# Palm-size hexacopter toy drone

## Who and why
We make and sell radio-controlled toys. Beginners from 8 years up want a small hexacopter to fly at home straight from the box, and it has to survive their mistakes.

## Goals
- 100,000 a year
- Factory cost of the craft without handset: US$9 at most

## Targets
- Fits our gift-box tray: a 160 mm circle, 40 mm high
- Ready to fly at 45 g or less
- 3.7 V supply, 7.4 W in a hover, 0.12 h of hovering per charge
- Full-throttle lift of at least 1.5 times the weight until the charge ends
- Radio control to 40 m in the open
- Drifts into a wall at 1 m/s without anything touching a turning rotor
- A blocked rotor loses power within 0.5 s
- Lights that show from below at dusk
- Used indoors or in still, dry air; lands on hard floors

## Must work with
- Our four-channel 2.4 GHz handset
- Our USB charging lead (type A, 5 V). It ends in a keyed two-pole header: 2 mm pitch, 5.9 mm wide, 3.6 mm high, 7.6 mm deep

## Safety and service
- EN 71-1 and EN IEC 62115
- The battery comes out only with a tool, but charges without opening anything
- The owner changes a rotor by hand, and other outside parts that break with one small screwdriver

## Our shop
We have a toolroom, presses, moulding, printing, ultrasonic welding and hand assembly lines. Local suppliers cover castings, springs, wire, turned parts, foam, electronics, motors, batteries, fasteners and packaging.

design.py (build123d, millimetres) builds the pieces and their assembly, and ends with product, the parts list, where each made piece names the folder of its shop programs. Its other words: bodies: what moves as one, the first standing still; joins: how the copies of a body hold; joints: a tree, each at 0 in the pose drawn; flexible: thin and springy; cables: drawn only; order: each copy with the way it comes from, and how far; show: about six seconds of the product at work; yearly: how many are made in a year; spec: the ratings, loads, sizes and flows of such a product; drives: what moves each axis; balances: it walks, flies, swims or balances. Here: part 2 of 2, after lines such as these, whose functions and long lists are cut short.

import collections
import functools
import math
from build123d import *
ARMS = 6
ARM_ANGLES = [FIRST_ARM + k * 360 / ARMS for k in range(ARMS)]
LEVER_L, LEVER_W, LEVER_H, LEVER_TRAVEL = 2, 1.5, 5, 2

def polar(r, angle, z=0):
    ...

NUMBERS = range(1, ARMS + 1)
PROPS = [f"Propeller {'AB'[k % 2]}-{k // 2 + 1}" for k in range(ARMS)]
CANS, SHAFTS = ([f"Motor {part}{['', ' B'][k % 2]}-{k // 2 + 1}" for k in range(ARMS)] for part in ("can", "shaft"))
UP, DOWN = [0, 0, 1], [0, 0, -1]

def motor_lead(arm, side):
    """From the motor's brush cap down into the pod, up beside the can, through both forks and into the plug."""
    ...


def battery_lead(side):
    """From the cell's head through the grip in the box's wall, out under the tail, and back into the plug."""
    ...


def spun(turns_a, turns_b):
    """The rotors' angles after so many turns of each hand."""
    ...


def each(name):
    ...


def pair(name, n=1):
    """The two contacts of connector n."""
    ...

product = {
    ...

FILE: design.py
    # VBAT: the cell, 3.7 V, good for 10 A, through two AWG 22 leads and the 9 A plug J7 to the board's planes.
    #   It gives 2 A in a hover, 4.9 A at full throttle, and 8.5 A while all six motors speed up at their limit.
    # Motors 1 to 6: 0.8 A each and 1.4 A at peak, from VBAT through the 2.5 A plugs J1 to J6 and two AWG 28 leads each,
    #   to the low-side switches Q1 to Q6 and the 50 milliohm shunts R22 to R27, with D1 to D6 across the motors.
    # Current limit: each shunt is filtered (0.5 ms) into an analogue input of U1, which shortens that motor's pulses at 70 mV, 1.4 A.
    # Blocked rotor: with no back voltage it draws 2.3 A times its duty, thrice what it does running. After 0.2 s of that U1 stops all six,
    #   until the throttle is closed; the can has then warmed by 2 K at most.
    # VSW: VBAT through the slide switch SW1, 70 mA, for four lamps and the regulator U4.
    # +3V0: from U4, 50 mA, for the controller U1, the gyro U2 and the radio U3 with its aerial.
    # Stop: with SW1 off, resistors hold all six gates low; at zero throttle or without a link the firmware must. There are no brakes or encoders.
    # Fuse: the cell's own protection board opens at 12 A, on over-charge and when the cell is flat.
    "cables": [*[motor_lead(arm, side) for arm in range(ARMS) for side in (1, -1)], battery_lead(1), battery_lead(-1)],
    "order": [
        {"put": ["Upper shell-1"]},
        *[{"put": [can, shaft], "from": DOWN, "travel": 20} for can, shaft in zip(CANS, SHAFTS)],
        {"group": "board", "steps": [
            {"put": ["Flight board-1"]},
            *[{"put": [f"Motor socket-{n}", *pair("Motor pin", n)], "from": DOWN, "travel": 8} for n in NUMBERS],
            {"put": ["Battery socket-1", *pair("Battery pin")], "from": DOWN, "travel": 8},
            {"put": ["Switch body-1", "Switch lever-1"], "from": DOWN, "travel": 8},
            {"put": ["Aerial-1"], "from": UP, "travel": 8}]},
        {"put": ["@board"], "from": DOWN, "travel": 20},
        {"put": ["Board screw-1", "Board screw-2"], "from": DOWN, "travel": 12},
        # After each plug, its pair of leads is pressed into the two forks of that arm.
        *[{"put": [f"Motor plug-{n}", *pair("Motor terminal", n)], "path": [polar(3.5, a), [0, 0, -15]]} for n, a in zip(NUMBERS, ARM_ANGLES)],
        {"group": "hull", "steps": [
            {"put": ["Lower shell-1"]},
            {"put": each("Foot"), "from": DOWN, "travel": 8}]},
        {"put": ["@hull"], "from": DOWN, "travel": 20},
        {"put": each("Shell screw"), "from": DOWN, "travel": 16},
        {"put": each("Guard"), "from": UP, "travel": 15},
        {"put": each("Guard screw"), "from": UP, "travel": 15},
        {"put": PROPS, "from": UP, "travel": 10},
        {"group": "pack", "steps": [
            {"put": ["Cell-1"]},
            {"put": ["Cell tape-1"], "from": [1, 0, 0], "travel": 8},  # it comes taped, with leads and plug
            {"put": ["Foam pad-1"], "from": DOWN, "travel": 8}]},
        {"group": "box", "steps": [
            {"put": ["Battery box-1"]},
            {"put": ["@pack"], "from": UP, "travel": 12}]},
        {"put": ["@box"], "from": DOWN, "travel": 15},
        {"put": ["Box screw-1", "Box screw-2"], "from": DOWN, "travel": 15},
        {"put": ["Battery plug-1", *pair("Battery terminal")], "from": [1, 0, 0], "travel": 10},
    ],
    "show": [
        {"move": {"power": LEVER_TRAVEL}, "seconds": 0.5},
        {"light": True, "seconds": 0.5},
        {"move": spun(1, 1), "seconds": 1.5},  # idle
        {"move": spun(5, 5), "seconds": 2, "steady": True},  # climb
        {"move": spun(9, 7), "seconds": 1.5, "steady": True},  # yaw: one hand runs faster than the other
    ],
    "spec": {"grams": 38, "volts": 3.7, "watts": 7.4, "run_hours": 0.12},
}
